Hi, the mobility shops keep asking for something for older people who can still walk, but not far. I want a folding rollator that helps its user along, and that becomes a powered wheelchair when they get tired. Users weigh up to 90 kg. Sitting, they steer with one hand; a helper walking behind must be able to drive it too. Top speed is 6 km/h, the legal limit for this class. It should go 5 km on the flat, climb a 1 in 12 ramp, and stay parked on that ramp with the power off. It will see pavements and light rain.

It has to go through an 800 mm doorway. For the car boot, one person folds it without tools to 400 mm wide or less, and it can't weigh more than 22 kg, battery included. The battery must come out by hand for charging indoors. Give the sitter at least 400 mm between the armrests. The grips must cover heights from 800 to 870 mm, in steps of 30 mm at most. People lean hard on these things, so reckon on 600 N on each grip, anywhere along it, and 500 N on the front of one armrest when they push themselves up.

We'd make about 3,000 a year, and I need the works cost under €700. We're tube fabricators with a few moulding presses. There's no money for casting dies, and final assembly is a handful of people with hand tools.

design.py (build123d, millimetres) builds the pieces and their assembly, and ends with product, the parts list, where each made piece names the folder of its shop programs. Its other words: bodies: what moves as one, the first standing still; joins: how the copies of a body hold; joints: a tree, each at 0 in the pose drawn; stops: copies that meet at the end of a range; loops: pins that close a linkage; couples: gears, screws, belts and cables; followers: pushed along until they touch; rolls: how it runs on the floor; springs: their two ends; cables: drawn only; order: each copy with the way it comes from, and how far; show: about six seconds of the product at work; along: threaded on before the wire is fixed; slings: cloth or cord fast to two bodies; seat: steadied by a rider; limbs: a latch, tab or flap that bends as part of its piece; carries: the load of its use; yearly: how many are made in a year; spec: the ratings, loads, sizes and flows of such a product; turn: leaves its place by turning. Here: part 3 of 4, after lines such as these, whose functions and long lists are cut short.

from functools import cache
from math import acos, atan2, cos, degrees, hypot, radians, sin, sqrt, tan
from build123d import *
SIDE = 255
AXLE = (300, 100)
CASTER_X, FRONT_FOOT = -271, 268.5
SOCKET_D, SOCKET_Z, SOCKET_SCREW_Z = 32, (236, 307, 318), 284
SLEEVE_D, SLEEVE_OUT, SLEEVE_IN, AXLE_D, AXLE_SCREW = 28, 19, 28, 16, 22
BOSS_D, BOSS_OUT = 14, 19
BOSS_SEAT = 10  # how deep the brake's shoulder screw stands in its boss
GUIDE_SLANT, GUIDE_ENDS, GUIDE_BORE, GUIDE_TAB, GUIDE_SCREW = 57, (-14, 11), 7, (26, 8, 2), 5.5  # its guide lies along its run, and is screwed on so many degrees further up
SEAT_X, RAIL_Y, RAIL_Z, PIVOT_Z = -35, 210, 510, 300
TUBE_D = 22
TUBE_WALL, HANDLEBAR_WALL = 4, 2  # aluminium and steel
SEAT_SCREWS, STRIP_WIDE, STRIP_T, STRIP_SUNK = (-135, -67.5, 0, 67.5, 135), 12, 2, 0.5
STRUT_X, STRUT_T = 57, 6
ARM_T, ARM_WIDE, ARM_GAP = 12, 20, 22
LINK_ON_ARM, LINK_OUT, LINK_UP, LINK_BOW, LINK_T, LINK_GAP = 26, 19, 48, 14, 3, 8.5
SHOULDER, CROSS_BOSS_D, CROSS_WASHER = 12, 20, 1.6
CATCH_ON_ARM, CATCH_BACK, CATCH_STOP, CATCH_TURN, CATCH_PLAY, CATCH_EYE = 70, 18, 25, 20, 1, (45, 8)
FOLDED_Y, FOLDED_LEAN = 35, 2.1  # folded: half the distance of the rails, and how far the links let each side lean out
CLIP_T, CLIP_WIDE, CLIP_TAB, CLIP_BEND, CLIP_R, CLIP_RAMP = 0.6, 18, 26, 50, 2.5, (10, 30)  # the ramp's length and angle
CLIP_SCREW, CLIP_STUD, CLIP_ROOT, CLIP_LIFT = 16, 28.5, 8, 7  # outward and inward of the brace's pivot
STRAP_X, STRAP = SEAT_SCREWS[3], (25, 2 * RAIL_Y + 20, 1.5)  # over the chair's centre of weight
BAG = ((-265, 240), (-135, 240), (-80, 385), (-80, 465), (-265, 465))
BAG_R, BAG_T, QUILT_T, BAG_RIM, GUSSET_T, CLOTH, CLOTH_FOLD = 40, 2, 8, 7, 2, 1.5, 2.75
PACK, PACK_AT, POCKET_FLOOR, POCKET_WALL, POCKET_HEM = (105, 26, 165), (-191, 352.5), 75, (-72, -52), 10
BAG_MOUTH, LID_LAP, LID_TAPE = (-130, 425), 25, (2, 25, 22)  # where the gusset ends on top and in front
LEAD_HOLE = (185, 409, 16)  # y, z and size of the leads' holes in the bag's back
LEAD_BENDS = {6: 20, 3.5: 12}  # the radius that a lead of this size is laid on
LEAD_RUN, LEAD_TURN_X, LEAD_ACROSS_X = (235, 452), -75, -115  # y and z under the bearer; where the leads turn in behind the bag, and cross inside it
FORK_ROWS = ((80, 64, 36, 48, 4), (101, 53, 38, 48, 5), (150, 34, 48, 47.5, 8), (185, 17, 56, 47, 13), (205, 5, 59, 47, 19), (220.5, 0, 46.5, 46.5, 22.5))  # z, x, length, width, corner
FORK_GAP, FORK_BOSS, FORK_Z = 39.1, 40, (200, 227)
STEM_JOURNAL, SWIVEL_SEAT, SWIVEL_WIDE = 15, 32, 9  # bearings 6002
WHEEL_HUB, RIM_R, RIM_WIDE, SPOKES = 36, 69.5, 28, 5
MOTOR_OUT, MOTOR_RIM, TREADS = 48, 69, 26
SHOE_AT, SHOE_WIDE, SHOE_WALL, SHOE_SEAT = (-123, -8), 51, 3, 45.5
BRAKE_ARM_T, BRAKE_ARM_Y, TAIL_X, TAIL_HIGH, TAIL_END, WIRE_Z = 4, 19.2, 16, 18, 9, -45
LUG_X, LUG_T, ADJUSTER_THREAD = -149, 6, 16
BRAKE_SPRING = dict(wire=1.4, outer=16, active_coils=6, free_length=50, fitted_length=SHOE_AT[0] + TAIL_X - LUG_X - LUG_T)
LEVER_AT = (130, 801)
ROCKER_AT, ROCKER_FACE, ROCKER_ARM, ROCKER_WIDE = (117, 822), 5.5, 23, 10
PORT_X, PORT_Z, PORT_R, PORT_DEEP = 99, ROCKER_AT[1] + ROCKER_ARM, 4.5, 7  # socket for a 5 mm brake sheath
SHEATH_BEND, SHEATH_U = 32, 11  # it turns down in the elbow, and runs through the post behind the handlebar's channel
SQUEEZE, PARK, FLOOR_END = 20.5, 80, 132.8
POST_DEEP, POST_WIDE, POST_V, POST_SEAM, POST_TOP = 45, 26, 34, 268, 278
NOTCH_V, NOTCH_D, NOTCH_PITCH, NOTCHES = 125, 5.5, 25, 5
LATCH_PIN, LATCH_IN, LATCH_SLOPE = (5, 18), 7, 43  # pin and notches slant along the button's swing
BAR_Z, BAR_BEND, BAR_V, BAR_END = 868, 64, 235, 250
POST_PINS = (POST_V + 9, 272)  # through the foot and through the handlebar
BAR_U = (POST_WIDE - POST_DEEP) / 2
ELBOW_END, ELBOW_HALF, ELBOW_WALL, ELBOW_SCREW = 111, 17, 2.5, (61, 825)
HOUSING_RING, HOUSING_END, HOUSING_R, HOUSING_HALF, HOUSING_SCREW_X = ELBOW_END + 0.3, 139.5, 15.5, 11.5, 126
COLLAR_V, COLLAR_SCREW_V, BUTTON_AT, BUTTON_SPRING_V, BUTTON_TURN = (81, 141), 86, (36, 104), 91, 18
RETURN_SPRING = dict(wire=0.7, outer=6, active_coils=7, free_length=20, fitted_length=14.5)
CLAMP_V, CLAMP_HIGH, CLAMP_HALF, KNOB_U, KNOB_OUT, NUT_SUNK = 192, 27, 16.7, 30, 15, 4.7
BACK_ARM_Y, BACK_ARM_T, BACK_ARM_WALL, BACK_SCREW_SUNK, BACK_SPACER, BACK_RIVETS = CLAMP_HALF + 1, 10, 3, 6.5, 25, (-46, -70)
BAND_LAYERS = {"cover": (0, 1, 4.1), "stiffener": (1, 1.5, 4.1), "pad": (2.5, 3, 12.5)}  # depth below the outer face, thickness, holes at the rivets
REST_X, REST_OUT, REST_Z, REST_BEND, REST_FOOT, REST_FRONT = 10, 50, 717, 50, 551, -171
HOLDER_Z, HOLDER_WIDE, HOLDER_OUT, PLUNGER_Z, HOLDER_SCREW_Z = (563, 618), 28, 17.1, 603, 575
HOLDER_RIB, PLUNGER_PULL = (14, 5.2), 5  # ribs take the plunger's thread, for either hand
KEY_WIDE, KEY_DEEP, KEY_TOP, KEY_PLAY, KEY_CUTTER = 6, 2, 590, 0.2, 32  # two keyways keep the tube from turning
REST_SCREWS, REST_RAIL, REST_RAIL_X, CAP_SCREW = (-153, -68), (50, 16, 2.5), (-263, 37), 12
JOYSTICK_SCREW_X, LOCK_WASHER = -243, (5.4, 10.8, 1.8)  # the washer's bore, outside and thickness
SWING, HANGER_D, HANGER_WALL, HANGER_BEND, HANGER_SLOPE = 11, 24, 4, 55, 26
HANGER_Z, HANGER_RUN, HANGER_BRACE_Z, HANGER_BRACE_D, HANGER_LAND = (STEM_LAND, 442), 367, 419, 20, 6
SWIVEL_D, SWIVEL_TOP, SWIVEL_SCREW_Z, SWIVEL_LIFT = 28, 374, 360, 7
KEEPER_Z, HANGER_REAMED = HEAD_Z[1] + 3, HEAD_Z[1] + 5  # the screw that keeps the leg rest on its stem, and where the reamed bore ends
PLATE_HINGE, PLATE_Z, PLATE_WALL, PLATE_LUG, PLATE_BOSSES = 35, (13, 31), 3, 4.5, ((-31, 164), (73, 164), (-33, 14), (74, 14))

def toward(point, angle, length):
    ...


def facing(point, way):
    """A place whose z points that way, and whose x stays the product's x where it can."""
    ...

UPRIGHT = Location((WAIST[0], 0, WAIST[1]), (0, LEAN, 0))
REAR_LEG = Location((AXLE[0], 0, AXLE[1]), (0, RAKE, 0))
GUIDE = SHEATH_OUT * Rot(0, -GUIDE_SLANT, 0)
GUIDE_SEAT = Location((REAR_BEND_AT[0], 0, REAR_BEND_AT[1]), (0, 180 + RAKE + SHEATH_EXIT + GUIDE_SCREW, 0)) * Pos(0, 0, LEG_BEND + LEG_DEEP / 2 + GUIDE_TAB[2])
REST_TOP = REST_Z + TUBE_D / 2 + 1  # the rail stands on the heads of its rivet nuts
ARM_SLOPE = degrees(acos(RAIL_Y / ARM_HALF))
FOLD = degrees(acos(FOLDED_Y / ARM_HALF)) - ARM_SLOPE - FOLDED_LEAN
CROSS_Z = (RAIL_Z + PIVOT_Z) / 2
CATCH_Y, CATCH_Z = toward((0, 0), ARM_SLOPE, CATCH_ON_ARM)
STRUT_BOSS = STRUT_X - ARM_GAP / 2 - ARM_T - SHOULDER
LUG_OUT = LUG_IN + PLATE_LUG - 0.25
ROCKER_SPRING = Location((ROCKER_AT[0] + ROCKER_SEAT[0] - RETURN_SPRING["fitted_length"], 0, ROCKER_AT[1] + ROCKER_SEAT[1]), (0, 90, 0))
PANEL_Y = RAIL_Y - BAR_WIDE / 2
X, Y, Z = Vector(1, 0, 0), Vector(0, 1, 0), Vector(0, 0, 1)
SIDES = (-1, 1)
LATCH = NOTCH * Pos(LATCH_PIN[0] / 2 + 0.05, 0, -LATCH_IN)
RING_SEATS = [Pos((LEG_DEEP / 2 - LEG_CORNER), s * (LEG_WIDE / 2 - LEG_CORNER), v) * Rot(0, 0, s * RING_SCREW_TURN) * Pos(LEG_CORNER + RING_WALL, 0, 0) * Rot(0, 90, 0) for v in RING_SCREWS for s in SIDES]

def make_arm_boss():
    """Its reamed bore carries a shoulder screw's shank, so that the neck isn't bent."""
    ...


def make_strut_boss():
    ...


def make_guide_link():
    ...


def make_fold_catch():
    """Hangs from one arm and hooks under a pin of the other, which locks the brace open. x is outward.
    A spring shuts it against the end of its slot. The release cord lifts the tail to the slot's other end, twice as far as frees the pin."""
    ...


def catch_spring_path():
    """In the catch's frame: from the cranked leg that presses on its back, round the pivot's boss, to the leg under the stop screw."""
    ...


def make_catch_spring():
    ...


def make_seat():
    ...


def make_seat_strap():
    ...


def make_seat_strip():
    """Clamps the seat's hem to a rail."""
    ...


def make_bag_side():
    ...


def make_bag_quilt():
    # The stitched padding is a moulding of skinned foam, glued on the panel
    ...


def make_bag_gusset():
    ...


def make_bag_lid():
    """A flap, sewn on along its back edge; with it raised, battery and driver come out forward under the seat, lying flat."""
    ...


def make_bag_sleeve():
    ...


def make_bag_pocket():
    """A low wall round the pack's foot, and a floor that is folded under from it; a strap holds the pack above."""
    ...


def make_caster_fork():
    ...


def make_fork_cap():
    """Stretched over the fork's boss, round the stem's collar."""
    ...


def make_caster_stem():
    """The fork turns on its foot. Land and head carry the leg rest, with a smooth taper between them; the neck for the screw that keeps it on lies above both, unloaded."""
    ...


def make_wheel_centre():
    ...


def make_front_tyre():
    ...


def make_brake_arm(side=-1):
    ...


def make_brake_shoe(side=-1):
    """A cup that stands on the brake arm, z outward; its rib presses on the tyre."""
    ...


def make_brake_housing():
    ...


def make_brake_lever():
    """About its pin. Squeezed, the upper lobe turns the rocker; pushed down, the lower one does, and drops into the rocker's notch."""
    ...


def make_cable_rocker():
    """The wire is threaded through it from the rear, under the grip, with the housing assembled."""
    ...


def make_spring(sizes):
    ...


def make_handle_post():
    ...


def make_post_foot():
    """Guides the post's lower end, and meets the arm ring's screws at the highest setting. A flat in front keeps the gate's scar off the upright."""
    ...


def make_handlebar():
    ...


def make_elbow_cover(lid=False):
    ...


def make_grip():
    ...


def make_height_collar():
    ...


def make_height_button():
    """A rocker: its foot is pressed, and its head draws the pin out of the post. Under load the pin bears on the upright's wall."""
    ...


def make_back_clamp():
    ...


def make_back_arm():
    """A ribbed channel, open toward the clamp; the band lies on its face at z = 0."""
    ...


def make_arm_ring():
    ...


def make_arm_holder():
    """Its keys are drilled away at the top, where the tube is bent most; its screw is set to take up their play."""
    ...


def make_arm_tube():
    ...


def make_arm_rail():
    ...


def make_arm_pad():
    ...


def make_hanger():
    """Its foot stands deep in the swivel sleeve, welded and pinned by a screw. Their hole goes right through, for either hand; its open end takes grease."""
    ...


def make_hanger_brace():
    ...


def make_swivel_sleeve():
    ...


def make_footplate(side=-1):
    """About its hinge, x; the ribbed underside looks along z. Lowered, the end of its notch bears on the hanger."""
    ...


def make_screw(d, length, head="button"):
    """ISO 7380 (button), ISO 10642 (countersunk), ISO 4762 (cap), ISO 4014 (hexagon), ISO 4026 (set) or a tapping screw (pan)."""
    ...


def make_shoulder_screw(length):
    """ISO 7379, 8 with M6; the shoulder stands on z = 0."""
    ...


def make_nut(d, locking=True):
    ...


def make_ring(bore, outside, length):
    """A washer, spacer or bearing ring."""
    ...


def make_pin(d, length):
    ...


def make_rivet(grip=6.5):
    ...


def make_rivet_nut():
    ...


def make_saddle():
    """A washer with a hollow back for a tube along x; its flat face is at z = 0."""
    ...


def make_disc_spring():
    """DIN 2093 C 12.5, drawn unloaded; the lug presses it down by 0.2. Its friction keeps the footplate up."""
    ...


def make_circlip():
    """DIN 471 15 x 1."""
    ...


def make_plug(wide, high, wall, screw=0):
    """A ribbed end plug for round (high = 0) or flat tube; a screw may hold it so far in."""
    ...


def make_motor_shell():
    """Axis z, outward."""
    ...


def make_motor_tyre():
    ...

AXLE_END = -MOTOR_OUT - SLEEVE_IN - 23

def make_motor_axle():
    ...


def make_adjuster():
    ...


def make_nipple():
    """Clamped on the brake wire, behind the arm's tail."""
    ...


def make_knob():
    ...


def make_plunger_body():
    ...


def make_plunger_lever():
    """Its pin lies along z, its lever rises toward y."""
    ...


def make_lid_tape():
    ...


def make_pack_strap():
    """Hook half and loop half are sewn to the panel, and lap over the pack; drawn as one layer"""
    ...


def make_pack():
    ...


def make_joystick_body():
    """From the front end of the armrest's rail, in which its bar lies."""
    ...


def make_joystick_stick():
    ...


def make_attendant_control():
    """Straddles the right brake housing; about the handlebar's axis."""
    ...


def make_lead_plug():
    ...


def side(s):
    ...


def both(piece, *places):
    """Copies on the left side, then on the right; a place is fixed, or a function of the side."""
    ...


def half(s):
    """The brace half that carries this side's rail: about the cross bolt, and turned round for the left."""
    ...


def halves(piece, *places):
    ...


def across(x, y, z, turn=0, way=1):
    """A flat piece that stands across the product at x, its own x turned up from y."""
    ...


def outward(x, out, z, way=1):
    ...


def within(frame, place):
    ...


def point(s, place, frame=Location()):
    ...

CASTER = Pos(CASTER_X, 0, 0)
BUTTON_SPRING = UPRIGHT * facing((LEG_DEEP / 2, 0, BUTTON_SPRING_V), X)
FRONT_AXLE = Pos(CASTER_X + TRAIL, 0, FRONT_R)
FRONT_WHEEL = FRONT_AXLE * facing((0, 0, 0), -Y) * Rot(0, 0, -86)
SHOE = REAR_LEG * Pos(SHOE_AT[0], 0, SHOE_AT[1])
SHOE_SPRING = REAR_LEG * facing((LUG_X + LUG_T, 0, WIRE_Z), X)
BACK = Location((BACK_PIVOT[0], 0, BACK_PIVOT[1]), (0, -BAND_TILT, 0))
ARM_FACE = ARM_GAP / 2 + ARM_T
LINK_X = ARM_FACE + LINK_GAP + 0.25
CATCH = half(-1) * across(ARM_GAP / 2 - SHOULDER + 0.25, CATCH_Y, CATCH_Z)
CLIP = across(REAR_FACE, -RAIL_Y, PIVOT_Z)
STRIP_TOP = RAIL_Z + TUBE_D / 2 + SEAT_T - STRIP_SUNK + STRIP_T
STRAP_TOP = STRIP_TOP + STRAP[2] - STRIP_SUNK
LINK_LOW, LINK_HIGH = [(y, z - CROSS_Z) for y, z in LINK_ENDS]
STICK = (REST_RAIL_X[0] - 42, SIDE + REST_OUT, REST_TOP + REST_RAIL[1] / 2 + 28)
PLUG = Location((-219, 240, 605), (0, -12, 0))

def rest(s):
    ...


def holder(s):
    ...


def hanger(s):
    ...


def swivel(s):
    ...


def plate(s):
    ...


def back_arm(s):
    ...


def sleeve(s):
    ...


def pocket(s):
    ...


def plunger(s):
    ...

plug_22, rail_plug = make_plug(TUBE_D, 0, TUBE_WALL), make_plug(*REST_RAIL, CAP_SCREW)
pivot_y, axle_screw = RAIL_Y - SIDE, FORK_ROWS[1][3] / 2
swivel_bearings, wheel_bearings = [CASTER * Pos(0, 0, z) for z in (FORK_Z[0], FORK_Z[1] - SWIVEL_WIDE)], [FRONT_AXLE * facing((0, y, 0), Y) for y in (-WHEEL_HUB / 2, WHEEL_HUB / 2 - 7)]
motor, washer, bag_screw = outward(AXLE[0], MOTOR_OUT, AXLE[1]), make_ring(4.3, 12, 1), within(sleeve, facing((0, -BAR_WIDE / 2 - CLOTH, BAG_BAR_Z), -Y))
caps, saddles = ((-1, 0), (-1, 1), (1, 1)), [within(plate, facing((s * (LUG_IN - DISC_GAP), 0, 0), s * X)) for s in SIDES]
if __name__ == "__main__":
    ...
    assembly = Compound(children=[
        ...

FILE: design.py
        *halves(make_guide_link(), across(LINK_X, *LINK_LOW, degrees(atan2(LINK_HIGH[1] - LINK_LOW[1], LINK_HIGH[0] - LINK_LOW[0])))),  # Guide link
        *[half(s) * place * make_arm_boss() for s in SIDES for place in (facing((ARM_FACE, *LINK_HIGH), X), facing((ARM_GAP / 2, -s * CATCH_Y, -s * CATCH_Z), -X))],  # Arm boss
        *halves(make_shoulder_screw(SHOULDER), facing((ARM_FACE, *LINK_HIGH), X)),  # Arm pivot

        *halves(make_strut_boss(), facing((STRUT_X, *LINK_LOW), -X)),  # Strut boss
        *halves(make_shoulder_screw(SHOULDER), facing((STRUT_X - STRUT_BOSS + LINK_GAP, *LINK_LOW), -X)),  # Strut pivot
        CATCH * make_fold_catch(),  # Fold catch-1
        CATCH * make_catch_spring(),  # Catch spring-1
        *[half(-1) * facing((ARM_GAP / 2, *toward((CATCH_Y, CATCH_Z), ARM_SLOPE, way)), -X) * make_shoulder_screw(SHOULDER) for way in (0, CATCH_STOP)],  # Catch screw
        half(1) * facing((ARM_GAP / 2, -CATCH_Y, -CATCH_Z), -X) * make_shoulder_screw(16),  # Catch pin-1
        Pos(SEAT_X, 0, RAIL_Z) * make_seat(),  # Seat-1
        Pos(SEAT_X + STRAP_X, 0, STRIP_TOP) * make_seat_strap(),  # Seat strap-1
        *both(make_seat_strip(), lambda s: Pos(SEAT_X, s * pivot_y, STRIP_TOP - STRIP_T)),  # Seat strip
        *both(washer, lambda s: Pos(SEAT_X + STRAP_X, s * pivot_y, STRAP_TOP)),  # Strap washer
        *both(make_screw(4, 12), *[lambda s, x=x: Pos(SEAT_X + x, s * pivot_y, STRAP_TOP + 1 if x == STRAP_X else STRIP_TOP) for x in SEAT_SCREWS]),  # Seat screw
        *both(make_bag_side(), lambda s: facing((0, s * (PANEL_Y + BAG_T / 2 - SIDE), 0), -Y)),  # Bag side
        *both(make_bag_quilt(), lambda s: facing((0, s * (PANEL_Y + BAG_T + QUILT_T / 2 - SIDE), 0), -Y)),  # Bag quilt
        make_bag_gusset(),  # Bag gusset-1
        make_bag_lid(),  # Bag lid-1
        *both(make_lid_tape(), lambda s: Pos(BAG[4][0] + BAG_RIM - LID_TAPE[0] / 2, s * (PANEL_Y - LID_TAPE[1] / 2 - SIDE), BAG_MOUTH[1] - LID_LAP / 2)),  # Lid tape
        *both(make_bag_sleeve(), sleeve),  # Bag sleeve
        *both(washer, bag_screw),  # Bag washer
        *both(make_screw(3.5, 9.5, "pan"), within(bag_screw, Pos(0, 0, 1))),  # Bag screw
        *both(make_bag_pocket(), pocket),  # Bag pocket
        *both(make_pack_strap(), pocket),  # Pack strap
        Pos(PACK_AT[0], PACK[1] / 2 - PANEL_Y, PACK_AT[1]) * make_pack(),  # Battery-1
        Pos(PACK_AT[0], PANEL_Y - PACK[1] / 2, PACK_AT[1]) * make_pack(),  # Motor driver-1
        *both(make_caster_stem(), swivel),  # Caster stem
        *both(make_screw(5, 16), within(swivel, facing((0, SOCKET_D / 2, SOCKET_SCREW_Z), Y))),  # Stem screw
        *both(make_ring(STEM_JOURNAL, 20.4, SWIVEL_WIDE), *swivel_bearings),  # Swivel inner ring
        *both(make_ring(20.5, SWIVEL_SEAT, SWIVEL_WIDE), *swivel_bearings),  # Swivel outer ring
        *both(make_ring(STEM_JOURNAL + 0.1, 20, SWIVEL_WIDE), *[place * Pos(0, 0, SWIVEL_WIDE) for place in swivel_bearings]),  # Stem spacer
        *both(make_circlip(), CASTER * Pos(0, 0, FORK_Z[0] - 1.15)),  # Circlip
        *both(make_caster_fork(), CASTER),  # Caster fork
        *both(make_fork_cap(), CASTER * Pos(0, 0, FORK_ROWS[-1][0])),  # Fork cap
        *both(make_wheel_centre(), FRONT_WHEEL),  # Wheel centre
        *both(make_front_tyre(), FRONT_WHEEL),  # Front tyre
        *both(make_ring(8, 12.5, 7), *wheel_bearings),  # Wheel inner ring
        *both(make_ring(12.6, 22, 7), *wheel_bearings),  # Wheel outer ring
        *both(make_ring(8.2, 12, WHEEL_HUB - 14), FRONT_AXLE * facing((0, 7 - WHEEL_HUB / 2, 0), Y)),  # Wheel spacer
        *both(make_ring(8.2, 12, 1.5), *[FRONT_AXLE * facing((0, s * WHEEL_HUB / 2, 0), s * Y) for s in SIDES]),  # Wheel shim
        *both(make_screw(8, 60), within(FRONT_AXLE, outward(0, axle_screw, 0))),  # Wheel bolt
        *both(make_nut(8), within(FRONT_AXLE, outward(0, -axle_screw, 0, -1))),  # Wheel nut
        *both(make_motor_axle(), motor),  # Motor axle
        *both(make_motor_shell(), motor),  # Motor shell
        *both(make_motor_tyre(), motor),  # Motor tyre
        *both(make_nut(16), outward(AXLE[0], -SLEEVE_IN, AXLE[1], -1)),  # Axle nut
        *both(make_screw(6, 8, "set"), lambda s: facing((AXLE[0] + AXLE_D / 2 + 7, -s * AXLE_SCREW, AXLE[1]), X)),  # Axle screw
        side(-1) * SHOE * make_brake_arm(-1),  # Left brake arm-1
        side(1) * SHOE * make_brake_arm(1),  # Right brake arm-1
        side(-1) * SHOE * outward(0, BRAKE_ARM_Y + BRAKE_ARM_T, 0)(-1) * make_brake_shoe(-1),  # Left brake shoe-1
        side(1) * SHOE * outward(0, BRAKE_ARM_Y + BRAKE_ARM_T, 0)(1) * make_brake_shoe(1),  # Right brake shoe-1
        *both(make_shoulder_screw(60), within(SHOE, outward(0, BOSS_OUT - BOSS_SEAT, 0))),  # Shoe pivot
        *both(make_spring(BRAKE_SPRING), SHOE_SPRING),  # Brake spring
        *both(make_adjuster(), REAR_LEG * facing((LUG_X, 0, WIRE_Z), -X)),  # Cable adjuster
        *both(make_nipple(), REAR_LEG * facing((SHOE_AT[0] + TAIL_X + BRAKE_ARM_T, 0, WIRE_Z), X)),  # Cable nipple
        *both(make_handle_post(), UPRIGHT),  # Handle post
        *both(make_post_foot(), UPRIGHT * Pos(0, 0, POST_V)),  # Post foot
        *both(make_handlebar()),  # Handlebar

        *both(make_pin(5, POST_WIDE), *[UPRIGHT * facing((BAR_U, -POST_WIDE / 2, v), Y) for v in POST_PINS]),  # Post pin
        *both(make_elbow_cover()),  # Elbow cover
        *both(make_elbow_cover(True)),  # Elbow lid
        *both(make_screw(3.5, 13, "pan"), facing((ELBOW_SCREW[0], 2.5, ELBOW_SCREW[1]), Y)),  # Elbow screw
        *both(make_brake_housing()),  # Brake housing
        *both(make_screw(3.5, 9.5, "pan"), facing((HOUSING_SCREW_X, HOUSING_R - 1, BAR_Z), Y)),  # Housing screw
        *both(make_brake_lever(), Pos(LEVER_AT[0], 0, LEVER_AT[1])),  # Brake lever
        *both(make_cable_rocker(), facing((ROCKER_AT[0], ROCKER_WIDE / 2, ROCKER_AT[1]), -Y)),  # Cable rocker
        *both(make_pin(4, 20), *[facing((x, -9, z), Y) for x, z in (LEVER_AT, ROCKER_AT)]),  # Lever pin
        *both(make_grip(), facing((HOUSING_END, 0, BAR_Z), X)),  # Grip
        *both(make_height_collar(), UPRIGHT),  # Height collar
        *both(make_screw(3.5, 6.5, "pan"), UPRIGHT * facing((-31, 0, COLLAR_SCREW_V), -X)),  # Collar screw
        *both(make_height_button(), UPRIGHT),  # Height button
        *both(make_pin(*LATCH_PIN), UPRIGHT * LATCH),  # Height pin
        *both(make_spring(RETURN_SPRING), BUTTON_SPRING, ROCKER_SPRING),  # Return spring
        *both(make_screw(5, 30), within(UPRIGHT, outward(BUTTON_AT[0], 11.5, BUTTON_AT[1]))),  # Button screw
        *both(make_nut(5), within(UPRIGHT, outward(BUTTON_AT[0], -11.5, BUTTON_AT[1], -1))),  # Button nut
        *both(make_back_clamp(), UPRIGHT),  # Back clamp
        *both(make_knob(), within(UPRIGHT, outward(KNOB_U, KNOB_OUT, CLAMP_V))),  # Clamp knob
        *both(make_nut(5, False), within(UPRIGHT, outward(KNOB_U, NUT_SUNK - KNOB_OUT, CLAMP_V, -1))),  # Clamp nut
        *both(make_back_arm(), back_arm),  # Back arm
        *both(make_screw(5, 45), within(back_arm, facing((0, 0, BACK_SCREW_SUNK), -Z))),  # Back screw
        *both(make_ring(5.3, 15, 1), within(back_arm, Pos(0, 0, BACK_ARM_T))),  # Back washer
        *both(make_ring(5.3, 16, BACK_SPACER), BACK * facing((0, -BACK_SPACER / 2, 0), Y)),  # Back spacer
        *both(make_nut(5), within(BACK, outward(0, CLAMP_HALF, 0))),  # Back nut
        *both(washer, *[within(back_arm, facing((x, 0, -BAND_LAYERS["pad"][0]), -Z)) for x in BACK_RIVETS]),  # Band washer
        *both(make_rivet(), *[within(back_arm, Pos(x, 0, BACK_ARM_WALL)) for x in BACK_RIVETS]),  # Band rivet
        *both(make_arm_ring(), UPRIGHT),  # Arm ring
        *both(make_screw(4, 8), *[UPRIGHT * seat for seat in RING_SEATS]),  # Ring screw
        *both(make_arm_holder(), holder),  # Arm holder
        *both(make_screw(6, 8), within(holder, facing((0, TUBE_D / 2 + 8, HOLDER_SCREW_Z), Y))),  # Holder screw
        *both(make_plunger_body(), plunger),  # Plunger body
        *both(make_plunger_lever(), plunger),  # Plunger lever
        *both(make_arm_tube(), rest),  # Arm tube
        *both(plug_22, within(rest, facing((REST_FRONT, 0, REST_Z), -X))),  # Tube plug
        *both(make_plug(TUBE_D - 2 * KEY_DEEP, 0, TUBE_WALL - KEY_DEEP), within(rest, facing((REST_X, 0, REST_FOOT), -Z))),  # Keyway plug
        *both(make_arm_rail(), rest),  # Arm rail
        *both(make_rivet_nut(), *[within(rest, facing((x, 0, REST_TOP), -Z)) for x in REST_SCREWS]),  # Rail nut
        *both(make_screw(5, 35), *[within(rest, facing((x, 0, REST_Z - TUBE_D / 2), -Z)) for x in REST_SCREWS]),  # Rest screw
        *[side(s) * rest(s) * across(REST_RAIL_X[end], 0, REST_TOP + REST_RAIL[1] / 2, 0, 2 * end - 1) * rail_plug for s, end in caps],  # Rail cap
        *[side(s) * rest(s) * facing((REST_RAIL_X[end] + (1 - 2 * end) * CAP_SCREW, 0, REST_TOP), -Z) * make_screw(2.9, 9.5, "pan") for s, end in caps],  # Cap screw
        *both(make_arm_pad(), within(rest, Pos(sum(REST_RAIL_X) / 2, 0, REST_TOP + REST_RAIL[1]))),  # Arm pad
        Pos(REST_RAIL_X[0], SIDE + REST_OUT, REST_TOP + REST_RAIL[1] / 2) * make_joystick_body(),  # Joystick body-1
        Pos(STICK) * make_joystick_stick(),  # Joystick stick-1
        facing((JOYSTICK_SCREW_X, SIDE + REST_OUT, REST_TOP), -Z) * make_ring(*LOCK_WASHER),  # Joystick lock washer-1
        facing((JOYSTICK_SCREW_X, SIDE + REST_OUT, REST_TOP - LOCK_WASHER[2]), -Z) * make_screw(5, 12),  # Joystick screw-1
        Pos(HOUSING_SCREW_X, SIDE, BAR_Z) * make_attendant_control(),  # Attendant control-1
        PLUG * make_lead_plug(),  # Lead plug-1
        *both(make_hanger(), hanger),  # Hanger
        *both(make_hanger_brace(), within(hanger, Pos(0, 0, HANGER_BRACE_Z))),  # Hanger brace
        *both(make_swivel_sleeve(), swivel),  # Swivel sleeve
        *both(make_screw(5, 6), within(swivel, facing((0, SWIVEL_D / 2, SWIVEL_SCREW_Z), Y)), within(hanger, facing((0, HANGER_D / 2, KEEPER_Z), Y))),  # Swivel screw
        *both(make_plug(HANGER_D, 0, HANGER_WALL), within(plate, facing((0, -PLATE_HINGE, 0), -Y))),  # Hanger plug
        side(-1) * plate(-1) * make_footplate(-1),  # Left footplate-1
        side(1) * plate(1) * make_footplate(1),  # Right footplate-1
        *both(make_saddle(), *saddles),  # Saddle washer
        *both(make_disc_spring(), *saddles),  # Disc spring
        *both(make_screw(6, 45), within(plate, facing((LUG_OUT, 0, 0), X))),  # Plate bolt
        *both(make_nut(6), within(plate, facing((-LUG_OUT, 0, 0), -X))),  # Plate nut
        *both(make_screw(4.2, 9.5, "pan"), within(plate, lambda s: Pos(-s * PLATE_BOSSES[0][0], PLATE_BOSSES[0][1], PLATE_Z[0] + PLATE_WALL + 11.5))),  # Plate screw
    ])

# ---------------------------------------------------------------- product
NAME = {-1: "left", 1: "right"}
PER_SIDE = {"Strut": 2, "Arm boss": 2, "Pivot bush": 2, "Rail plug": 2, "Seat screw": len(SEAT_SCREWS), "Swivel inner ring": 2, "Swivel outer ring": 2, "Wheel inner ring": 2, "Wheel outer ring": 2,
            "Wheel shim": 2, "Lever pin": 2, "Post pin": 2, "Return spring": 2, "Band rivet": 2, "Band washer": 2, "Ring screw": 4, "Rail nut": 2, "Rest screw": 2, "Stem spacer": 2, "Saddle washer": 2, "Disc spring": 2, "Swivel screw": 2}
BRIGHT = ("Wheel bolt", "Holder screw", "Ring screw", "Rest screw")
HANDED = ("brake arm", "brake shoe", "footplate")
ALU, SOFT_ALU, NYLON = "aluminium 6061-T6", "aluminium 6063-T6", "PA6-GF30"
BLACK, PLASTIC, GREY, WHITE, FABRIC = "black paint", "black plastic", "#3c4044 plastic", "#d8d8d4 plastic", "#202226 fabric"


def of(s, pieces):
    """The copies of these pieces (names between commas; Strut/2 is the side's second) on one side."""
    copies = []
    for piece in pieces.split(", "):
        piece, _, which = piece.partition("/")
        count = PER_SIDE.get(piece, 1)
        numbers = [k + count * (s > 0) for k in ([int(which)] if which else range(1, count + 1))]
        copies += [f"{NAME[s].title()} {piece}-1"] if piece in HANDED else [f"{piece}-{k}" for k in numbers]
    return copies


def made(material, finish, pieces, **more):
    return {piece: {"folder": piece.lower().replace(" ", "_"), "material": material, "finish": finish, **more} for piece in pieces.split(", ")}


def bought(name, pieces, **more):
    return {piece: {"bought": name, **more} for piece in pieces.split(", ")}


def thread(d, pitch, start, end, male=True, x=0):
    return [{"male": male, "d": d, "pitch": pitch, "from": [x, 0, start], "to": [x, 0, end]}]


def shoulder(length, pieces):
    return bought(f"shoulder screw 8 x {length}, M6, ISO 7379, 12.9", pieces, material="alloy steel 12.9", finish="blackened steel", grams=7 + 0.4 * length, threads=thread(6, 1, -2.6, -11))


def put(copies, way=None, travel=60, path=None):
    return {"put": copies, **({"path": path} if path else {"from": way, "travel": travel} if way else {})}


def hinge(name, on, at, axis=Y, **more):
    return {"name": name, "type": "hinge", "on": on, "moves": name, "at": at, "axis": axis, **more}


def slide(name, on, at, axis, **more):
    return {**hinge(name, on, at, axis, **more), "type": "slide"}


UP, BACKWARD, DOWN_LEG, OFF_LEG = Plane(UPRIGHT).z_dir, Plane(UPRIGHT).x_dir, Plane(REAR_LEG).x_dir, Plane(REAR_LEG).z_dir
CLAMP_TRAVEL = (COLLAR_V[1] - CLAMP_V + CLAMP_HIGH / 2, POST_SEAM - CLAMP_V - CLAMP_HIGH / 2)
HANDLE_TRAVEL = NOTCH_PITCH * (NOTCHES - 1)
MOTOR = "hub motor wheel 200 x 50, brushless, 24 V 250 W, with Hall sensors"
JOYSTICK = "wheelchair joystick 24 V, with display, on-off switch, charging socket and bar"
PLUNGER = "lever index plunger M8 x 0.75, hardened pin 5, travel 5, with spring"


def side_bodies(s):
    return {f"{NAME[s]} {body}": of(s, pieces) for body, pieces in {
        "frame": "Rear leg, Front leg, Caster socket, Axle sleeve, Brake boss, Cable lug, Cable guide, Guide screw, Strut, Bearer, Bag bar, Bar plug, Leg cap, Pivot bolt, Pivot nut, Strut boss, Strut pivot, "
                 "Bag side, Bag quilt, Bag sleeve, Bag pocket, Pack strap, Lid tape, Bag washer, Bag screw, Caster stem, Stem screw, Swivel inner ring, Stem spacer, Circlip, Motor axle, Axle nut, Axle screw, Shoe pivot, Brake spring, Cable adjuster, "
                 "Height collar, Collar screw, Return spring/1, Button screw, Button nut, Arm ring, Ring screw, Arm holder, Holder screw, Plunger body",
        "brace": "Brace arm, Brace hub, Pivot bush, Seat rail, Rail plug, Rail foot, Foot screw, Cross boss, Arm boss, Arm pivot, Seat strip, Strap washer, Seat screw",
        "link": "Guide link",
        "caster": "Caster fork, Fork cap, Swivel outer ring, Wheel inner ring, Wheel spacer, Wheel shim, Wheel bolt, Wheel nut",
        "front wheel": "Wheel centre, Front tyre, Wheel outer ring",
        "motor": "Motor shell, Motor tyre",
        "shoe": "brake arm, brake shoe, Cable nipple",
        "handle": "Handle post, Post foot, Handlebar, Post pin, Elbow cover, Elbow lid, Elbow screw, Brake housing, Housing screw, Lever pin, Return spring/2, Grip",
        "lever": "Brake lever",
        "rocker": "Cable rocker",
        "button": "Height button, Height pin",
        "clamp": "Back clamp, Clamp knob, Clamp nut, Back screw, Back washer, Back spacer, Back nut",
        "back": "Back arm, Band washer, Band rivet",
        "armrest": "Arm tube, Tube plug, Keyway plug, Arm rail, Rail nut, Rest screw, Arm pad",
        "plunger": "Plunger lever",
        "leg rest": "Hanger, Hanger brace, Swivel sleeve, Swivel screw, Hanger plug, Saddle washer, Disc spring",
        "footplate": "footplate, Plate bolt, Plate nut, Plate screw"}.items()}


def side_joins(s):
    joins = {  # TIG; before their fits are cut and their coat, a heat treater brings the weldments and the soft-bent arm tubes back to T6: solution treated, quenched, aged 8 h at 177 C
        "weld": ("Rear leg, Front leg", "Front leg, Caster socket", "Rear leg, Axle sleeve", "Rear leg, Brake boss", "Rear leg, Cable lug", "Front leg, Strut/1", "Rear leg, Strut/2",
                 "Bearer, Strut/1", "Bearer, Strut/2", "Bag bar, Strut/1", f"Strut boss, Strut/{1 + (s > 0)}", "Brace arm, Brace hub", "Brace arm, Seat rail", "Brace arm, Cross boss",
                 "Brace arm, Arm boss/1", "Brace arm, Arm boss/2", "Arm ring, Arm holder", "Hanger, Hanger brace", "Hanger, Swivel sleeve"),
        "press": ("Leg cap, Rear leg", "Fork cap, Caster fork", "Grip, Handlebar", "Clamp nut, Back clamp", "Hanger plug, Hanger", "Bar plug, Bag bar", "Tube plug, Arm tube", "Keyway plug, Arm tube",
                  *[f"{piece}/{k}, {seat}" for k in (1, 2) for piece, seat in (("Pivot bush", "Brace hub"), ("Rail plug", "Seat rail"), ("Lever pin", "Brake housing"), ("Post pin", "Handle post"),
                                                                                ("Swivel outer ring", "Caster fork"), ("Swivel inner ring", "Caster stem"), ("Wheel outer ring", "Wheel centre"))]),
        "crimp": ("Rail nut/1, Arm rail", "Rail nut/2, Arm rail"),
        "overmould": ("Front tyre, Wheel centre", "Height button, Height pin"),  # each pair leaves its mould as one, though the order puts them together
        "glue": ("Arm pad, Arm rail", "Bag quilt, Bag side"),
        "sew": ("Bag sleeve, Bag side", "Bag pocket, Bag side", "Pack strap, Bag side", "Lid tape, Bag side")}
    return [[*of(s, pair), how] for how, pairs in joins.items() for pair in pairs]


def side_joints(s):
    n, frame = NAME[s], f"{NAME[s]} frame"
    swing = sorted((0, s * 180))
    return [
        hinge(f"{n} link", frame, (half(s) * Pos(LINK_X, *LINK_LOW)).position, X),
        hinge(f"{n} caster", frame, point(s, (CASTER_X, 0, FORK_Z[1])), Z),
        hinge(f"{n} front wheel", f"{n} caster", point(s, (0, 0, 0), FRONT_AXLE)),
        hinge(f"{n} motor", frame, point(s, (AXLE[0], s * MOTOR_OUT, AXLE[1]))),
        hinge(f"{n} shoe", frame, point(s, (0, s * BRAKE_ARM_Y, 0), SHOE), range=[0, 10.6]),  # the cable's adjuster sets its gap, and is no joint
        hinge(f"{n} button", frame, point(s, (BUTTON_AT[0], 0, BUTTON_AT[1]), UPRIGHT), range=[0, BUTTON_TURN]),
        slide(f"{n} handle", frame, point(s, (0, 0, NOTCH_V), UPRIGHT), UP, range=[-HANDLE_TRAVEL, 0], after={f"{n} button": BUTTON_TURN, f"{n} clamp": CLAMP_TRAVEL[1]}, holds_by=of(s, "Height pin, Handle post")),
        hinge(f"{n} lever", f"{n} handle", point(s, (LEVER_AT[0], 0, LEVER_AT[1])), -Y, range=[-PARK, SQUEEZE], holds_by=of(s, "Brake lever, Cable rocker")),
        hinge(f"{n} rocker", f"{n} handle", point(s, (ROCKER_AT[0], 0, ROCKER_AT[1])), range=[0, 17]),
        slide(f"{n} clamp", f"{n} handle", point(s, (0, 0, CLAMP_V), UPRIGHT), UP, range=CLAMP_TRAVEL, holds_by=of(s, "Back clamp, Handle post")),  # the knob's turning is no joint
        hinge(f"{n} back", f"{n} clamp", point(s, (0, -s * BACK_ARM_Y, 0), BACK), range=[0, 180]),
        slide(f"{n} plunger", frame, point(s, (0, 0, 0), plunger(s)), -X, range=[0, PLUNGER_PULL], holds_by="hand"),  # its lever turns to draw the sprung pin
        slide(f"{n} armrest", frame, point(s, (REST_X, s * REST_OUT, PLUNGER_Z)), Z, range=[0, 75], after={f"{n} plunger": PLUNGER_PULL}, comes_out=True, holds_by=of(s, "Plunger lever, Arm tube")),
        {**hinge(f"{n} leg rest", frame, point(s, (CASTER_X, 0, SWIVEL_SCREW_Z)), Z, range={"slide": [0, SWIVEL_LIFT], "turn": swing}, after={f"{n} leg rest.slide": SWIVEL_LIFT}, holds_by="hand"), "type": "turn-slide"},
        hinge(f"{n} footplate", f"{n} leg rest", point(s, (0, 0, 0), plate(s)), Plane(plate(s)).x_dir, range=[-0.3, 90], holds_by=of(s, "Disc spring/1, footplate"))]


def side_stops(s):
    return [{"joint": f"{NAME[s]} {joint}", "at": at, "between": of(s, pair)} for joint, at, pair in (
        ("handle", 0, "Post foot, Ring screw/1"), ("handle", -HANDLE_TRAVEL, "Back clamp, Height collar"), ("clamp", CLAMP_TRAVEL[0], "Back clamp, Height collar"), ("clamp", CLAMP_TRAVEL[1], "Back clamp, Elbow cover"),
        ("button", 0, "Height button, Rear leg"), ("button", BUTTON_TURN, "Height button, Rear leg"), ("lever", SQUEEZE, "Brake lever, Grip"), ("lever", -PARK, "Brake lever, Brake housing"),
        ("back", 0, "Back arm, Back clamp"), ("back", 180, "Back arm, Back clamp"), ("leg rest.slide", 0, "Swivel sleeve, Caster socket"), ("leg rest.slide", SWIVEL_LIFT, "Swivel screw/2, Caster stem"),
        ("footplate", 90, "footplate, Hanger"))]

def side_steps(s):
    """One whole side, built aside."""
    n, out = NAME[s], s * Y
    def step(pieces, way=None, travel=60, path=None):
        return put(of(s, pieces), way, travel, path)
    def group(name, steps, way=None, travel=60, path=None):
        return [{"group": f"{n} {name}", "steps": steps}, put([f"@{n} {name}"], way, travel, path)]
    hinge_way, down_tube, pin_way = Plane(plate(s)).x_dir, -Plane(plate(s)).y_dir, Plane(UPRIGHT * LATCH).z_dir
    return [
        step("Rear leg"), step("Front leg", -X), step("Caster socket", -X), step("Axle sleeve, Brake boss", out), step("Cable lug", -OFF_LEG), step("Strut", -out), step("Bearer", -out), step("Bag bar", -X), step("Strut boss", -s * X, 30),
        step("Bar plug", -X), step("Leg cap", DOWN_LEG), step("Cable guide", Plane(GUIDE).z_dir, 40), step("Guide screw", Plane(GUIDE_SEAT).z_dir, 12),
        *group("bracket", [step("Arm ring"), step("Arm holder", out), step("Plunger body, Plunger lever", -X), step("Holder screw", out)], UP, 130),
        *group("caster", [
            step("Caster fork"), step("Swivel inner ring/2, Swivel outer ring/2", Z), step("Fork cap, Stem spacer/2", Z),
            step("Caster stem", Z),  # pressed against a tube that reaches the upper inner ring through the empty lower seat
            step("Stem spacer/1", -Z, 130), step("Swivel inner ring/1, Swivel outer ring/1", -Z, 130), step("Circlip", -Z, 130),
            *group("wheel", [step("Wheel centre"), step("Front tyre", Y), step("Wheel inner ring/1, Wheel outer ring/1", -Y), step("Wheel spacer", Y), step("Wheel inner ring/2, Wheel outer ring/2", Y)], -Z, 130),
            step("Wheel shim", -Z, 130), step("Wheel bolt", out, 70), step("Wheel nut", -out)], -Z, 200),
        step("Stem screw", Plane(swivel(s)).y_dir),
        *group("shoe", [step("brake arm"), step("brake shoe", out), step("Cable nipple", DOWN_LEG)], out, 80), step("Shoe pivot", out, 80), step("Brake spring", -OFF_LEG), step("Cable adjuster", -DOWN_LEG),
        step("Motor axle, Motor shell, Motor tyre", out, 100), step("Axle nut", -out), step("Axle screw", X),
        *group("handle", [
            step("Handle post"), step("Handlebar", UP), step("Post pin/2", Y),
            *group("housing", [step("Brake housing"), step("Return spring/2", X), step("Cable rocker", X), step("Brake lever", X), step("Lever pin", Y)], X, 150),
            step("Housing screw", Y), step("Grip", X, 120), step("Elbow cover", -Y), step("Elbow lid", Y), step("Elbow screw", Y),
            *group("clamp", [step("Back clamp"), step("Clamp nut", -out), step("Clamp knob", out)], -UP, 200),
            step("Height collar", -UP, 120), step("Post foot", -UP), step("Post pin/1", Y)], UP, 130),
        *[step(f"Ring screw/{k + 1}", Plane(UPRIGHT * seat).z_dir, 12) for k, seat in enumerate(RING_SEATS)], step("Collar screw", -BACKWARD),
        step("Return spring/1", BACKWARD), {"group": f"{n} button", "steps": [step("Height button"), step("Height pin", -pin_way)]},
        {**put([f"@{n} button"], BACKWARD, 40), "turn": {"at": point(s, (BUTTON_AT[0], 0, BUTTON_AT[1]), UPRIGHT), "axis": Y, "angle": BUTTON_TURN}}, step("Button screw", out), step("Button nut", -out),
        *group("leg rest", [
            step("Hanger"), step("Hanger brace", -Z), step("Swivel sleeve", -Z), step("Swivel screw/1", Plane(swivel(s)).y_dir), step("Hanger plug", down_tube),
            *[step(f"{piece}/{k}", way * hinge_way) for piece in ("Saddle washer", "Disc spring") for k, way in enumerate(SIDES, 1)],
            step("footplate", Plane(plate(s)).z_dir), step("Plate screw", Plane(plate(s)).z_dir), step("Plate bolt", hinge_way), step("Plate nut", -hinge_way)], Z, 130),
        step("Swivel screw/2", Plane(hanger(s)).y_dir)]


def armrest_steps(s):
    steps = [put(of(s, "Arm tube")), put(of(s, "Keyway plug"), -Z), put(of(s, "Tube plug"), -X), {"group": f"{NAME[s]} rail", "steps": [put(of(s, "Arm rail")), put(of(s, "Rail nut"), -Z)]},
             put([f"@{NAME[s]} rail"], Z), put(of(s, "Rest screw"), -Z), put(of(s, "Arm pad"), Z)]
    steps += [put(["Rail cap-1"], -X), put(["Rail cap-2"], X), put(["Cap screw-1", "Cap screw-2"], -Z)] if s < 0 else [
        put(["Rail cap-3"], X), put(["Joystick body-1", "Joystick stick-1"], -X, 100), put(["Joystick lock washer-1"], -Z), put(["Cap screw-3", "Joystick screw-1"], -Z)]
    return [{"group": f"{NAME[s]} armrest", "steps": steps}, {**put([f"@{NAME[s]} armrest"], Z, 80), "aside": {of(s, "Plunger lever")[0]: -PLUNGER_PULL * X}}]


def brace_steps(s):
    return [put(of(s, "Brace arm")), put(of(s, "Brace hub"), X, 130), put(of(s, "Seat rail"), Vector(0, s * RAIL_Y, RAIL_Z - CROSS_Z).normalized()),
            put(of(s, "Cross boss, Arm boss/2"), -s * X), put(of(s, "Arm boss/1"), s * X),
            *[put(of(s, f"Pivot bush/{k}, Rail plug/{k}"), way * X) for k, way in ((1, -s), (2, s))], put(of(s, "Rail foot"), -Z), put(of(s, "Foot screw"), -Z)]


def link_steps(s):
    return [put(of(s, "Guide link"), path=[30 * Z, -45 * s * Y, 270 * Z]), put(of(s, "Arm pivot"), s * X, 30), put(of(s, "Strut pivot"), path=[-24 * s * X, -45 * s * Y, -120 * Z])]


def cable(d, *stations):
    return {"d": d, "finish": "black rubber", "through": [list(station) for station in stations]}


def laid(d, *corners):
    """Stations of a lead that runs straight between these corners and bends round them; the nearer frame carries each."""
    runs = FilletPolyline(*corners, radius=LEAD_BENDS[d]).order_edges()
    places = [(run, k / 3) for run in runs if run.geom_type == GeomType.CIRCLE for k in range(4)]
    return [(f"{NAME[1 if (run @ k).Y > 0 else -1]} frame", run @ k, run % k) for run, k in ((runs[0], 0), *places, (runs[-1], 1))]


def to_driver(s, drop):
    """A lead's corners: under a side's bearer, outside the sweep of brace and link, and through the bag's back."""
    (run_y, run_z), y, z, case = LEAD_RUN, LEAD_HOLE[0], LEAD_HOLE[1] + 3 - drop, PACK_AT[0] + PACK[0] / 2
    inside = [(case, y, z)] if s > 0 else [(LEAD_ACROSS_X, -y, z - 4), (LEAD_ACROSS_X, y, PACK_AT[1] + 20), (case, y, PACK_AT[1] + 20)]
    return [(LEAD_TURN_X, s * run_y, run_z - drop), (LEAD_TURN_X, s * y, z), *inside]


def motor_lead(s):
    """It loops out of the hollow axle, runs up the leg, and passes inside the rear strut."""
    return laid(6, *[point(s, (x, -s * inward, 0), REAR_LEG) for x, inward in ((0, -AXLE_END - MOTOR_OUT), (0, 83), (-125, 24), (-270, 22))],
                (14, s * 208, 385), (14, s * LEAD_RUN[0], LEAD_RUN[1] - 6), *to_driver(s, 6))


def side_cables(s):
    """The brake cable runs through elbow, post and upright; the loop under the leg takes up the handle's travel."""
    n, frame = NAME[s], f"{NAME[s]} frame"
    sheath = [*[(f"{n} handle", point(s, (x, 0, PORT_Z)), -X) for x in (PORT_X + PORT_DEEP, PORT_X)], (f"{n} handle", point(s, -SHEATH_BEND * BACKWARD, Pos(PORT_X, 0, PORT_Z - SHEATH_BEND)), -UP),
              *[(f"{n} handle", point(s, (SHEATH_U, 0, v), UPRIGHT), -UP) for v in (BAR_V, POST_V - 8)], (frame, point(s, (0, 0, -110), UPRIGHT), -Z),
              *[(frame, point(s, (0, 0, z), GUIDE), Plane(GUIDE).z_dir) for z in GUIDE_ENDS], (frame, point(s, (LUG_X - 37, 0, WIRE_Z), REAR_LEG), DOWN_LEG)]
    return [
        cable(5, *sheath),
        cable(1.5, (f"{n} rocker", point(s, (ROCKER_AT[0], 0, PORT_Z)), -X), *sheath, (frame, point(s, (LUG_X + LUG_T, 0, WIRE_Z), REAR_LEG), DOWN_LEG),
              (f"{n} shoe", point(s, (SHOE_AT[0] + TAIL_X + 2 * BRAKE_ARM_T, 0, WIRE_Z), REAR_LEG), DOWN_LEG)),
        cable(6, *motor_lead(s))]


def coil(top, bottom, turns, radius=5):
    """Stations of a coiled lead, four to a turn."""
    top, run = Vector(top), Vector(bottom) - Vector(top)
    return [("right handle" if k < 2 * turns else "right frame", top + run * (k / 4 / turns) + Vector(*toward((0, 0), 90 * k, radius)), Vector(*toward((0, 0), 90 * k + 90, 1), -0.4)) for k in range(4 * turns + 1)]


bodies = {**side_bodies(-1), **side_bodies(1), "catch": ["Fold catch-1"], "stick": ["Joystick stick-1"], "plug": ["Lead plug-1"]}
for body, more in {"left frame": ["Battery-1", "Fold clip-1", "Clip screw-1"], "right frame": ["Motor driver-1", "Clip stud-1"], "right brace": ["Cross bolt-1", "Cross nut-1", "Cross washer-1", "Catch pin-1"],
                   "left brace": ["Catch screw-1", "Catch screw-2", "Catch spring-1"], "left armrest": ["Rail cap-1", "Rail cap-2", "Cap screw-1", "Cap screw-2"],
                   "right armrest": ["Rail cap-3", "Cap screw-3", "Joystick body-1", "Joystick lock washer-1", "Joystick screw-1"], "right handle": ["Attendant control-1"]}.items():
    bodies[body] += more

product = {
    "name": "Folding electric rollator and wheelchair",
    "yearly": 3000,
    "pieces": {
        **made(ALU, BLACK, "Rear leg, Front leg, Caster socket, Axle sleeve, Brake boss, Cable lug, Strut, Bearer, Bag bar, Strut boss, Brace arm, Brace hub, Cross boss, Arm boss, Seat rail, Arm tube, Hanger, Hanger brace, Swivel sleeve"),
        **made(SOFT_ALU, BLACK, "Handle post, Arm ring, Arm holder, Arm rail"),
        **made("mild steel S235", BLACK, "Seat strip"),
        **made("structural steel S355", "zinc steel", "Guide link, Fold catch"),
        **made("structural steel S355", BLACK, "Handlebar, Left brake arm, Right brake arm"),
        **made("alloy steel 42CrMo4", "zinc steel", "Caster stem"),  # bar as sold, quenched and tempered
        **made("stainless spring steel 301", "stainless steel", "Fold clip", flexible=True),
        **made("PP", PLASTIC, "Back band stiffener", flexible=True),
        **made("sintered steel", "blackened steel", "Cable rocker"),
        **made("spring steel", "blackened steel", "Brake spring, Return spring"),
        **made("stainless spring steel 301", "stainless steel", "Catch spring", flexible=True),
        **made(NYLON, PLASTIC, "Caster fork, Wheel centre, Left brake shoe, Right brake shoe, Left footplate, Right footplate, Post foot, Back clamp, Back arm"),
        **made("PA6", PLASTIC, "Cable guide"),
        **made(NYLON, GREY, "Elbow cover, Elbow lid, Brake housing, Height collar, Rail foot"),
        **made(NYLON, WHITE, "Brake lever, Height button"),
        **made("rubber EPDM", "black rubber", "Leg cap, Fork cap"),
        **made("rubber EPDM", "#3c4044 rubber", "Grip"),
        **made("foam", "#262626 rubber", "Front tyre, Arm pad, Bag quilt"),
        **made("leather", "#202020 plastic", "Bag side"),  # leathercloth
        **made("fabric", FABRIC, "Seat, Seat strap, Back band, Back band cover, Bag gusset, Bag lid, Bag sleeve, Bag pocket"),
        **bought(MOTOR, "Motor axle", material="steel", finish="zinc steel", grams=140, threads=thread(16, 2, AXLE_END, AXLE_END + 24)),
        **bought(MOTOR, "Motor shell", material="aluminium", finish="aluminium", grams=1850),
        **bought(MOTOR, "Motor tyre", material="rubber", finish="black rubber", grams=500),
        **bought("lithium-ion battery pack 24 V 6 Ah, with protection board, fuse, thermistor and a lead with locking plug", "Battery", material="ABS", finish="grey plastic", grams=1000),
        **bought("wheelchair motor driver 24 V, 40 A peak, two brushless channels, IPX4", "Motor driver", material="aluminium", finish="aluminium", grams=450),
        **bought(JOYSTICK, "Joystick body", material="aluminium", finish=GREY, grams=330, threads=thread(5, 0.8, -5.4, 5.4, False, JOYSTICK_SCREW_X - REST_RAIL_X[0])),
        **bought(JOYSTICK, "Joystick stick", material="rubber", finish="black rubber", grams=20),
        **bought("attendant control 24 V, with handlebar clamp", "Attendant control", material="ABS", finish=GREY, grams=140),
        **bought("cable plug and socket M12, 6 cores, sealed", "Lead plug", material="PVC", finish=PLASTIC, grams=15),
        **bought(PLUNGER, "Plunger body", material="steel", finish="blackened steel", grams=2.5, threads=thread(8, 0.75, HOLDER_RIB[1], -2.6)),
        **bought(PLUNGER, "Plunger lever", material="steel", finish=GREY, grams=18),
        **bought("lobed knob 25, M5 x 30 stud", "Clamp knob", material="steel", finish=WHITE, grams=10, threads=thread(5, 0.8, 0, -30)),
        **bought("brake cable adjuster M6 x 16, with plastic knob and lock nut", "Cable adjuster", material="steel", finish=WHITE, grams=14, threads=thread(6, 1, 0, -ADJUSTER_THREAD)),
        **bought("screw nipple for 1.5 mm brake wire", "Cable nipple", material="steel", finish="blackened steel", grams=2),  # clamped on the wire, whose pull keeps it in the arm; that is no join
        **bought("flanged plain bush 8 x 10 x 10, flange 15, plastic", "Pivot bush", material="filled pa6 with solid lubricant", finish="dark grey plastic", grams=0.55),
        **bought("shaft circlip DIN 471 15 x 1, groove 14.3 x 1.1", "Circlip", material="spring steel", finish="blackened steel", grams=0.7, flexible=True),
        **bought("ribbed tube end plug for tube dia. 22, bore 14", "Rail plug, Tube plug", material="polyethylene", finish=PLASTIC, grams=2),
        **bought("ribbed tube end plug for tube dia. 18, bore 14", "Keyway plug", material="polyethylene", finish=PLASTIC, grams=1.5),
        **bought("ribbed tube end plug for tube dia. 24, bore 16", "Hanger plug", material="polyethylene", finish=PLASTIC, grams=1.5),
        **bought("ribbed tube end plug for tube 20 x 10", "Bar plug", material="polyethylene", finish=PLASTIC, grams=1),
        **bought("ribbed tube end plug for tube 50 x 16", "Rail cap", material="polyethylene", finish=PLASTIC, grams=3),
        **bought("knurled pin 4 x 20, knurl at one end", "Lever pin", material="steel", finish="zinc steel", grams=2),
        **bought("knurled pin 5 x 18, hardened, knurl at one end", "Height pin", material="steel", finish="zinc steel", grams=2.8),
        **bought("grooved pin 5 x 26, ISO 8740", "Post pin", material="steel", finish="blackened steel", grams=4),
        **bought("spacer sleeve 8.2 x 12 x 22, steel", "Wheel spacer", material="steel", finish="zinc steel", grams=10),
        **bought("rivet nut M5 x 13, flat head, for walls to 3", "Rail nut", material="steel", finish="zinc steel", grams=2, threads=thread(5, 0.8, -6.5, -12, False)),
        **bought("shim ring 8 x 12 x 1.5", "Wheel shim", material="steel", finish="steel", grams=0.7),
        **bought("spacer sleeve 15.1 x 20 x 9, steel", "Stem spacer", material="steel", finish="zinc steel", grams=9.5),
        **bought("round spacer M5 x 25, bore 5.3, outside 16, nylon", "Back spacer", material="nylon", finish=PLASTIC, grams=5),
        **bought("nylon washer 5.3 x 15 x 1", "Back washer", material="nylon", finish=PLASTIC, grams=0.2),
        **bought("disc spring DIN 2093 C, 12.5 x 6.2 x 0.35, 151 N, stainless", "Disc spring", material="stainless spring steel 301", finish="stainless steel", grams=0.25, flexible=True),
        **bought("wedge lock washer M5, DIN 25201, glued pair, wide, 5.4 x 10.8 x 1.8", "Joystick lock washer", material="steel", finish="zinc steel", grams=1),
        **bought("saddle washer M6 for tube dia. 24, nylon", "Saddle washer", material="nylon", finish=PLASTIC, grams=0.5),
        **bought("large or penny washer ISO7093 M4, 12 x 1, zinc steel", "Strap washer, Bag washer, Band washer", material="mild steel", finish="blackened steel", grams=0.8),
        **bought("hook-and-loop tape 25 wide, sew-on, one pair 22 long", "Lid tape", material="fabric", finish=FABRIC, grams=0.4),
        **bought("hook-and-loop tape 25 wide, sew-on, one pair 115 long", "Pack strap", material="fabric", finish=FABRIC, grams=2),
        **bought("hexagon bolt ISO 4014 M8 x 150, 8.8, plain shank 122", "Pivot bolt", material="steel", finish="zinc steel", grams=63, threads=thread(8, 1.25, -122, -150)),
        # By its standard the cross bolt is plain for 37 mm, through both bosses
        # Screws in tapped holes have a locking patch (DIN 267-28), which their names leave out
        **shoulder(SHOULDER, "Arm pivot, Strut pivot, Catch screw"), **shoulder(16, "Catch pin"), **shoulder(60, "Shoe pivot"),
        **{piece: {"bought": name, **({"finish": "zinc steel"} if piece in BRIGHT else {})} for name, pieces in {
            "BEARING 6002": "Swivel inner ring, Swivel outer ring", "BEARING 608": "Wheel inner ring, Wheel outer ring", "ISO7380 M4x6": "Clip screw", "ISO4762 M4x6": "Clip stud", "ISO4762 M8x65": "Cross bolt", "ISO7380 M5x45": "Back screw", "ISO7380 M8x60": "Wheel bolt",
            "ISO7380 M6x45": "Plate bolt", "ISO7380 M6x8": "Holder screw", "ISO7380 M4x8": "Ring screw", "ISO7380 M5x6": "Swivel screw", "ISO7380 M5x12": "Joystick screw", "ISO7380 M5x16": "Stem screw", "ISO7380 M5x35": "Rest screw",
            "ISO7380 M5x30": "Button screw", "ISO7380 M4x12": "Seat screw", "ISO10642 M4x10": "Foot screw", "ISO4026 M6x8": "Axle screw", "ISO7040 M16": "Axle nut", "ISO7040 M8": "Pivot nut, Cross nut, Wheel nut",
            "ISO7040 M6": "Plate nut", "ISO7040 M5": "Button nut, Back nut", "TAPPING 3.5x13": "Elbow screw", "TAPPING 3.5x9.5": "Housing screw, Bag screw", "TAPPING 3.5x6.5": "Collar screw", "TAPPING 4.2x9.5": "Plate screw",
            "NYLON M8": "Cross washer", "ISO4032 M5": "Clamp nut", "TAPPING 2.9x9.5": "Cap screw", "TAPPING 2.9x6.5": "Guide screw", "RIVET 4x6.5": "Band rivet"}.items() for piece in pieces.split(", ")},
    },
    "bodies": bodies,
    "joins": [*side_joins(-1), *side_joins(1), *[[f"Rail cap-{k}", f"Arm rail-{1 + k // 3}", "press"] for k in (1, 2, 3)],
              *[["Bag gusset-1", copy, "sew"] for copy in ("Bag side-1", "Bag side-2", "Bag lid-1")], *[[f"Lid tape-{k}", copy, "sew"] for k in (1, 2) for copy in ("Bag gusset-1", "Bag lid-1")],
              *[["Back band stiffener-1", copy, "sew"] for copy in ("Back band-1", "Back band cover-1")],
              ["Battery-1", "Bag pocket-1", "rests"], ["Motor driver-1", "Bag pocket-2", "rests"], ["Attendant control-1", "Brake housing-2", "clamp"]],
    "joints": [
        {**hinge("fold", "left frame", (SEAT_X, -RAIL_Y, PIVOT_Z), X, range=[0, FOLD], after={"catch": CATCH_TURN, "clip": CLIP_LIFT}, lifted=True, holds_by=["Fold clip-1", "Clip stud-1"]), "moves": "right brace"},
        hinge("left brace", "right brace", (SEAT_X, 0, CROSS_Z), X),
        hinge("right frame", "left brace", (SEAT_X, RAIL_Y, PIVOT_Z), X),
        hinge("catch", "left brace", CATCH.position, -X, range=[0, CATCH_TURN], holds_by="hand"),
        *side_joints(-1), *side_joints(1),
        hinge("plug", "right frame", PLUG.position, Plane(PLUG).z_dir, slack=True),  # it only hangs in the joystick's lead
        {**hinge("stick", "right armrest", STICK, Z, range=[-18, 18], holds_by="hand"), "type": "ball"}],  # a sprung gimbal, which doesn't turn about the stick
    "stops": [{"joint": "fold", "at": 0, "between": ["Seat rail-2", "Strut-3"]}, {"joint": "fold", "at": FOLD, "between": ["Strut-1", "Strut-3"]},
              *[{"joint": "catch", "at": at, "between": ["Fold catch-1", "Catch screw-2"]} for at in (0, CATCH_TURN)], *side_stops(-1), *side_stops(1)],
    "loops": [{"between": [f"{NAME[s]} link", f"{NAME[s]} brace"], "at": (half(s) * Pos(LINK_X, *LINK_HIGH)).position, "axis": X} for s in SIDES],
    "followers": [{"joint": f"{NAME[s]} rocker", "between": of(s, "Cable rocker, Brake lever"), "toward": -1} for s in SIDES],
    "couples": [{"follows": f"{NAME[s]} shoe", "drive": f"{NAME[s]} rocker", "ratio": ROCKER_ARM / (SHOE_AT[1] - WIRE_Z), "cable": True} for s in SIDES],
    "springs": [{"copy": "Catch spring-1", **{end: [body, (CATCH * Pos(catch_spring_path() @ tip)).position] for end, body, tip in (("from", "left brace", 1), ("to", "catch", 0))}}] +
               [{"copy": of(s, spring)[0], "from": [f"{NAME[s]} {seat}", point(s, (0, 0, 0), place)], "to": [f"{NAME[s]} {pushed}", point(s, (0, 0, sizes["fitted_length"]), place)]}
                for s in SIDES for spring, sizes, place, seat, pushed in (("Brake spring", BRAKE_SPRING, SHOE_SPRING, "frame", "shoe"), ("Return spring/1", RETURN_SPRING, BUTTON_SPRING, "frame", "button"),
                                                                          ("Return spring/2", RETURN_SPRING, ROCKER_SPRING, "handle", "rocker"))],
    "limbs": [{"name": "clip", "of": "Fold clip-1", "box": [[CLIP_ROOT, -CLIP_WIDE, -1], [2 * FOLDED_Y, CLIP_TAB + 1, 10]], "at": (CLIP * Pos(CLIP_ROOT, 0, 0)).position, "axis": -Z, "range": [0, CLIP_LIFT]}],
    "slings": [[f"{piece}-1", f"left {body}", f"right {body}"] for body, pieces in {"brace": "Seat, Seat strap", "back": "Back band, Back band stiffener, Back band cover", "frame": "Bag gusset, Bag lid"}.items()
               for piece in pieces.split(", ")],
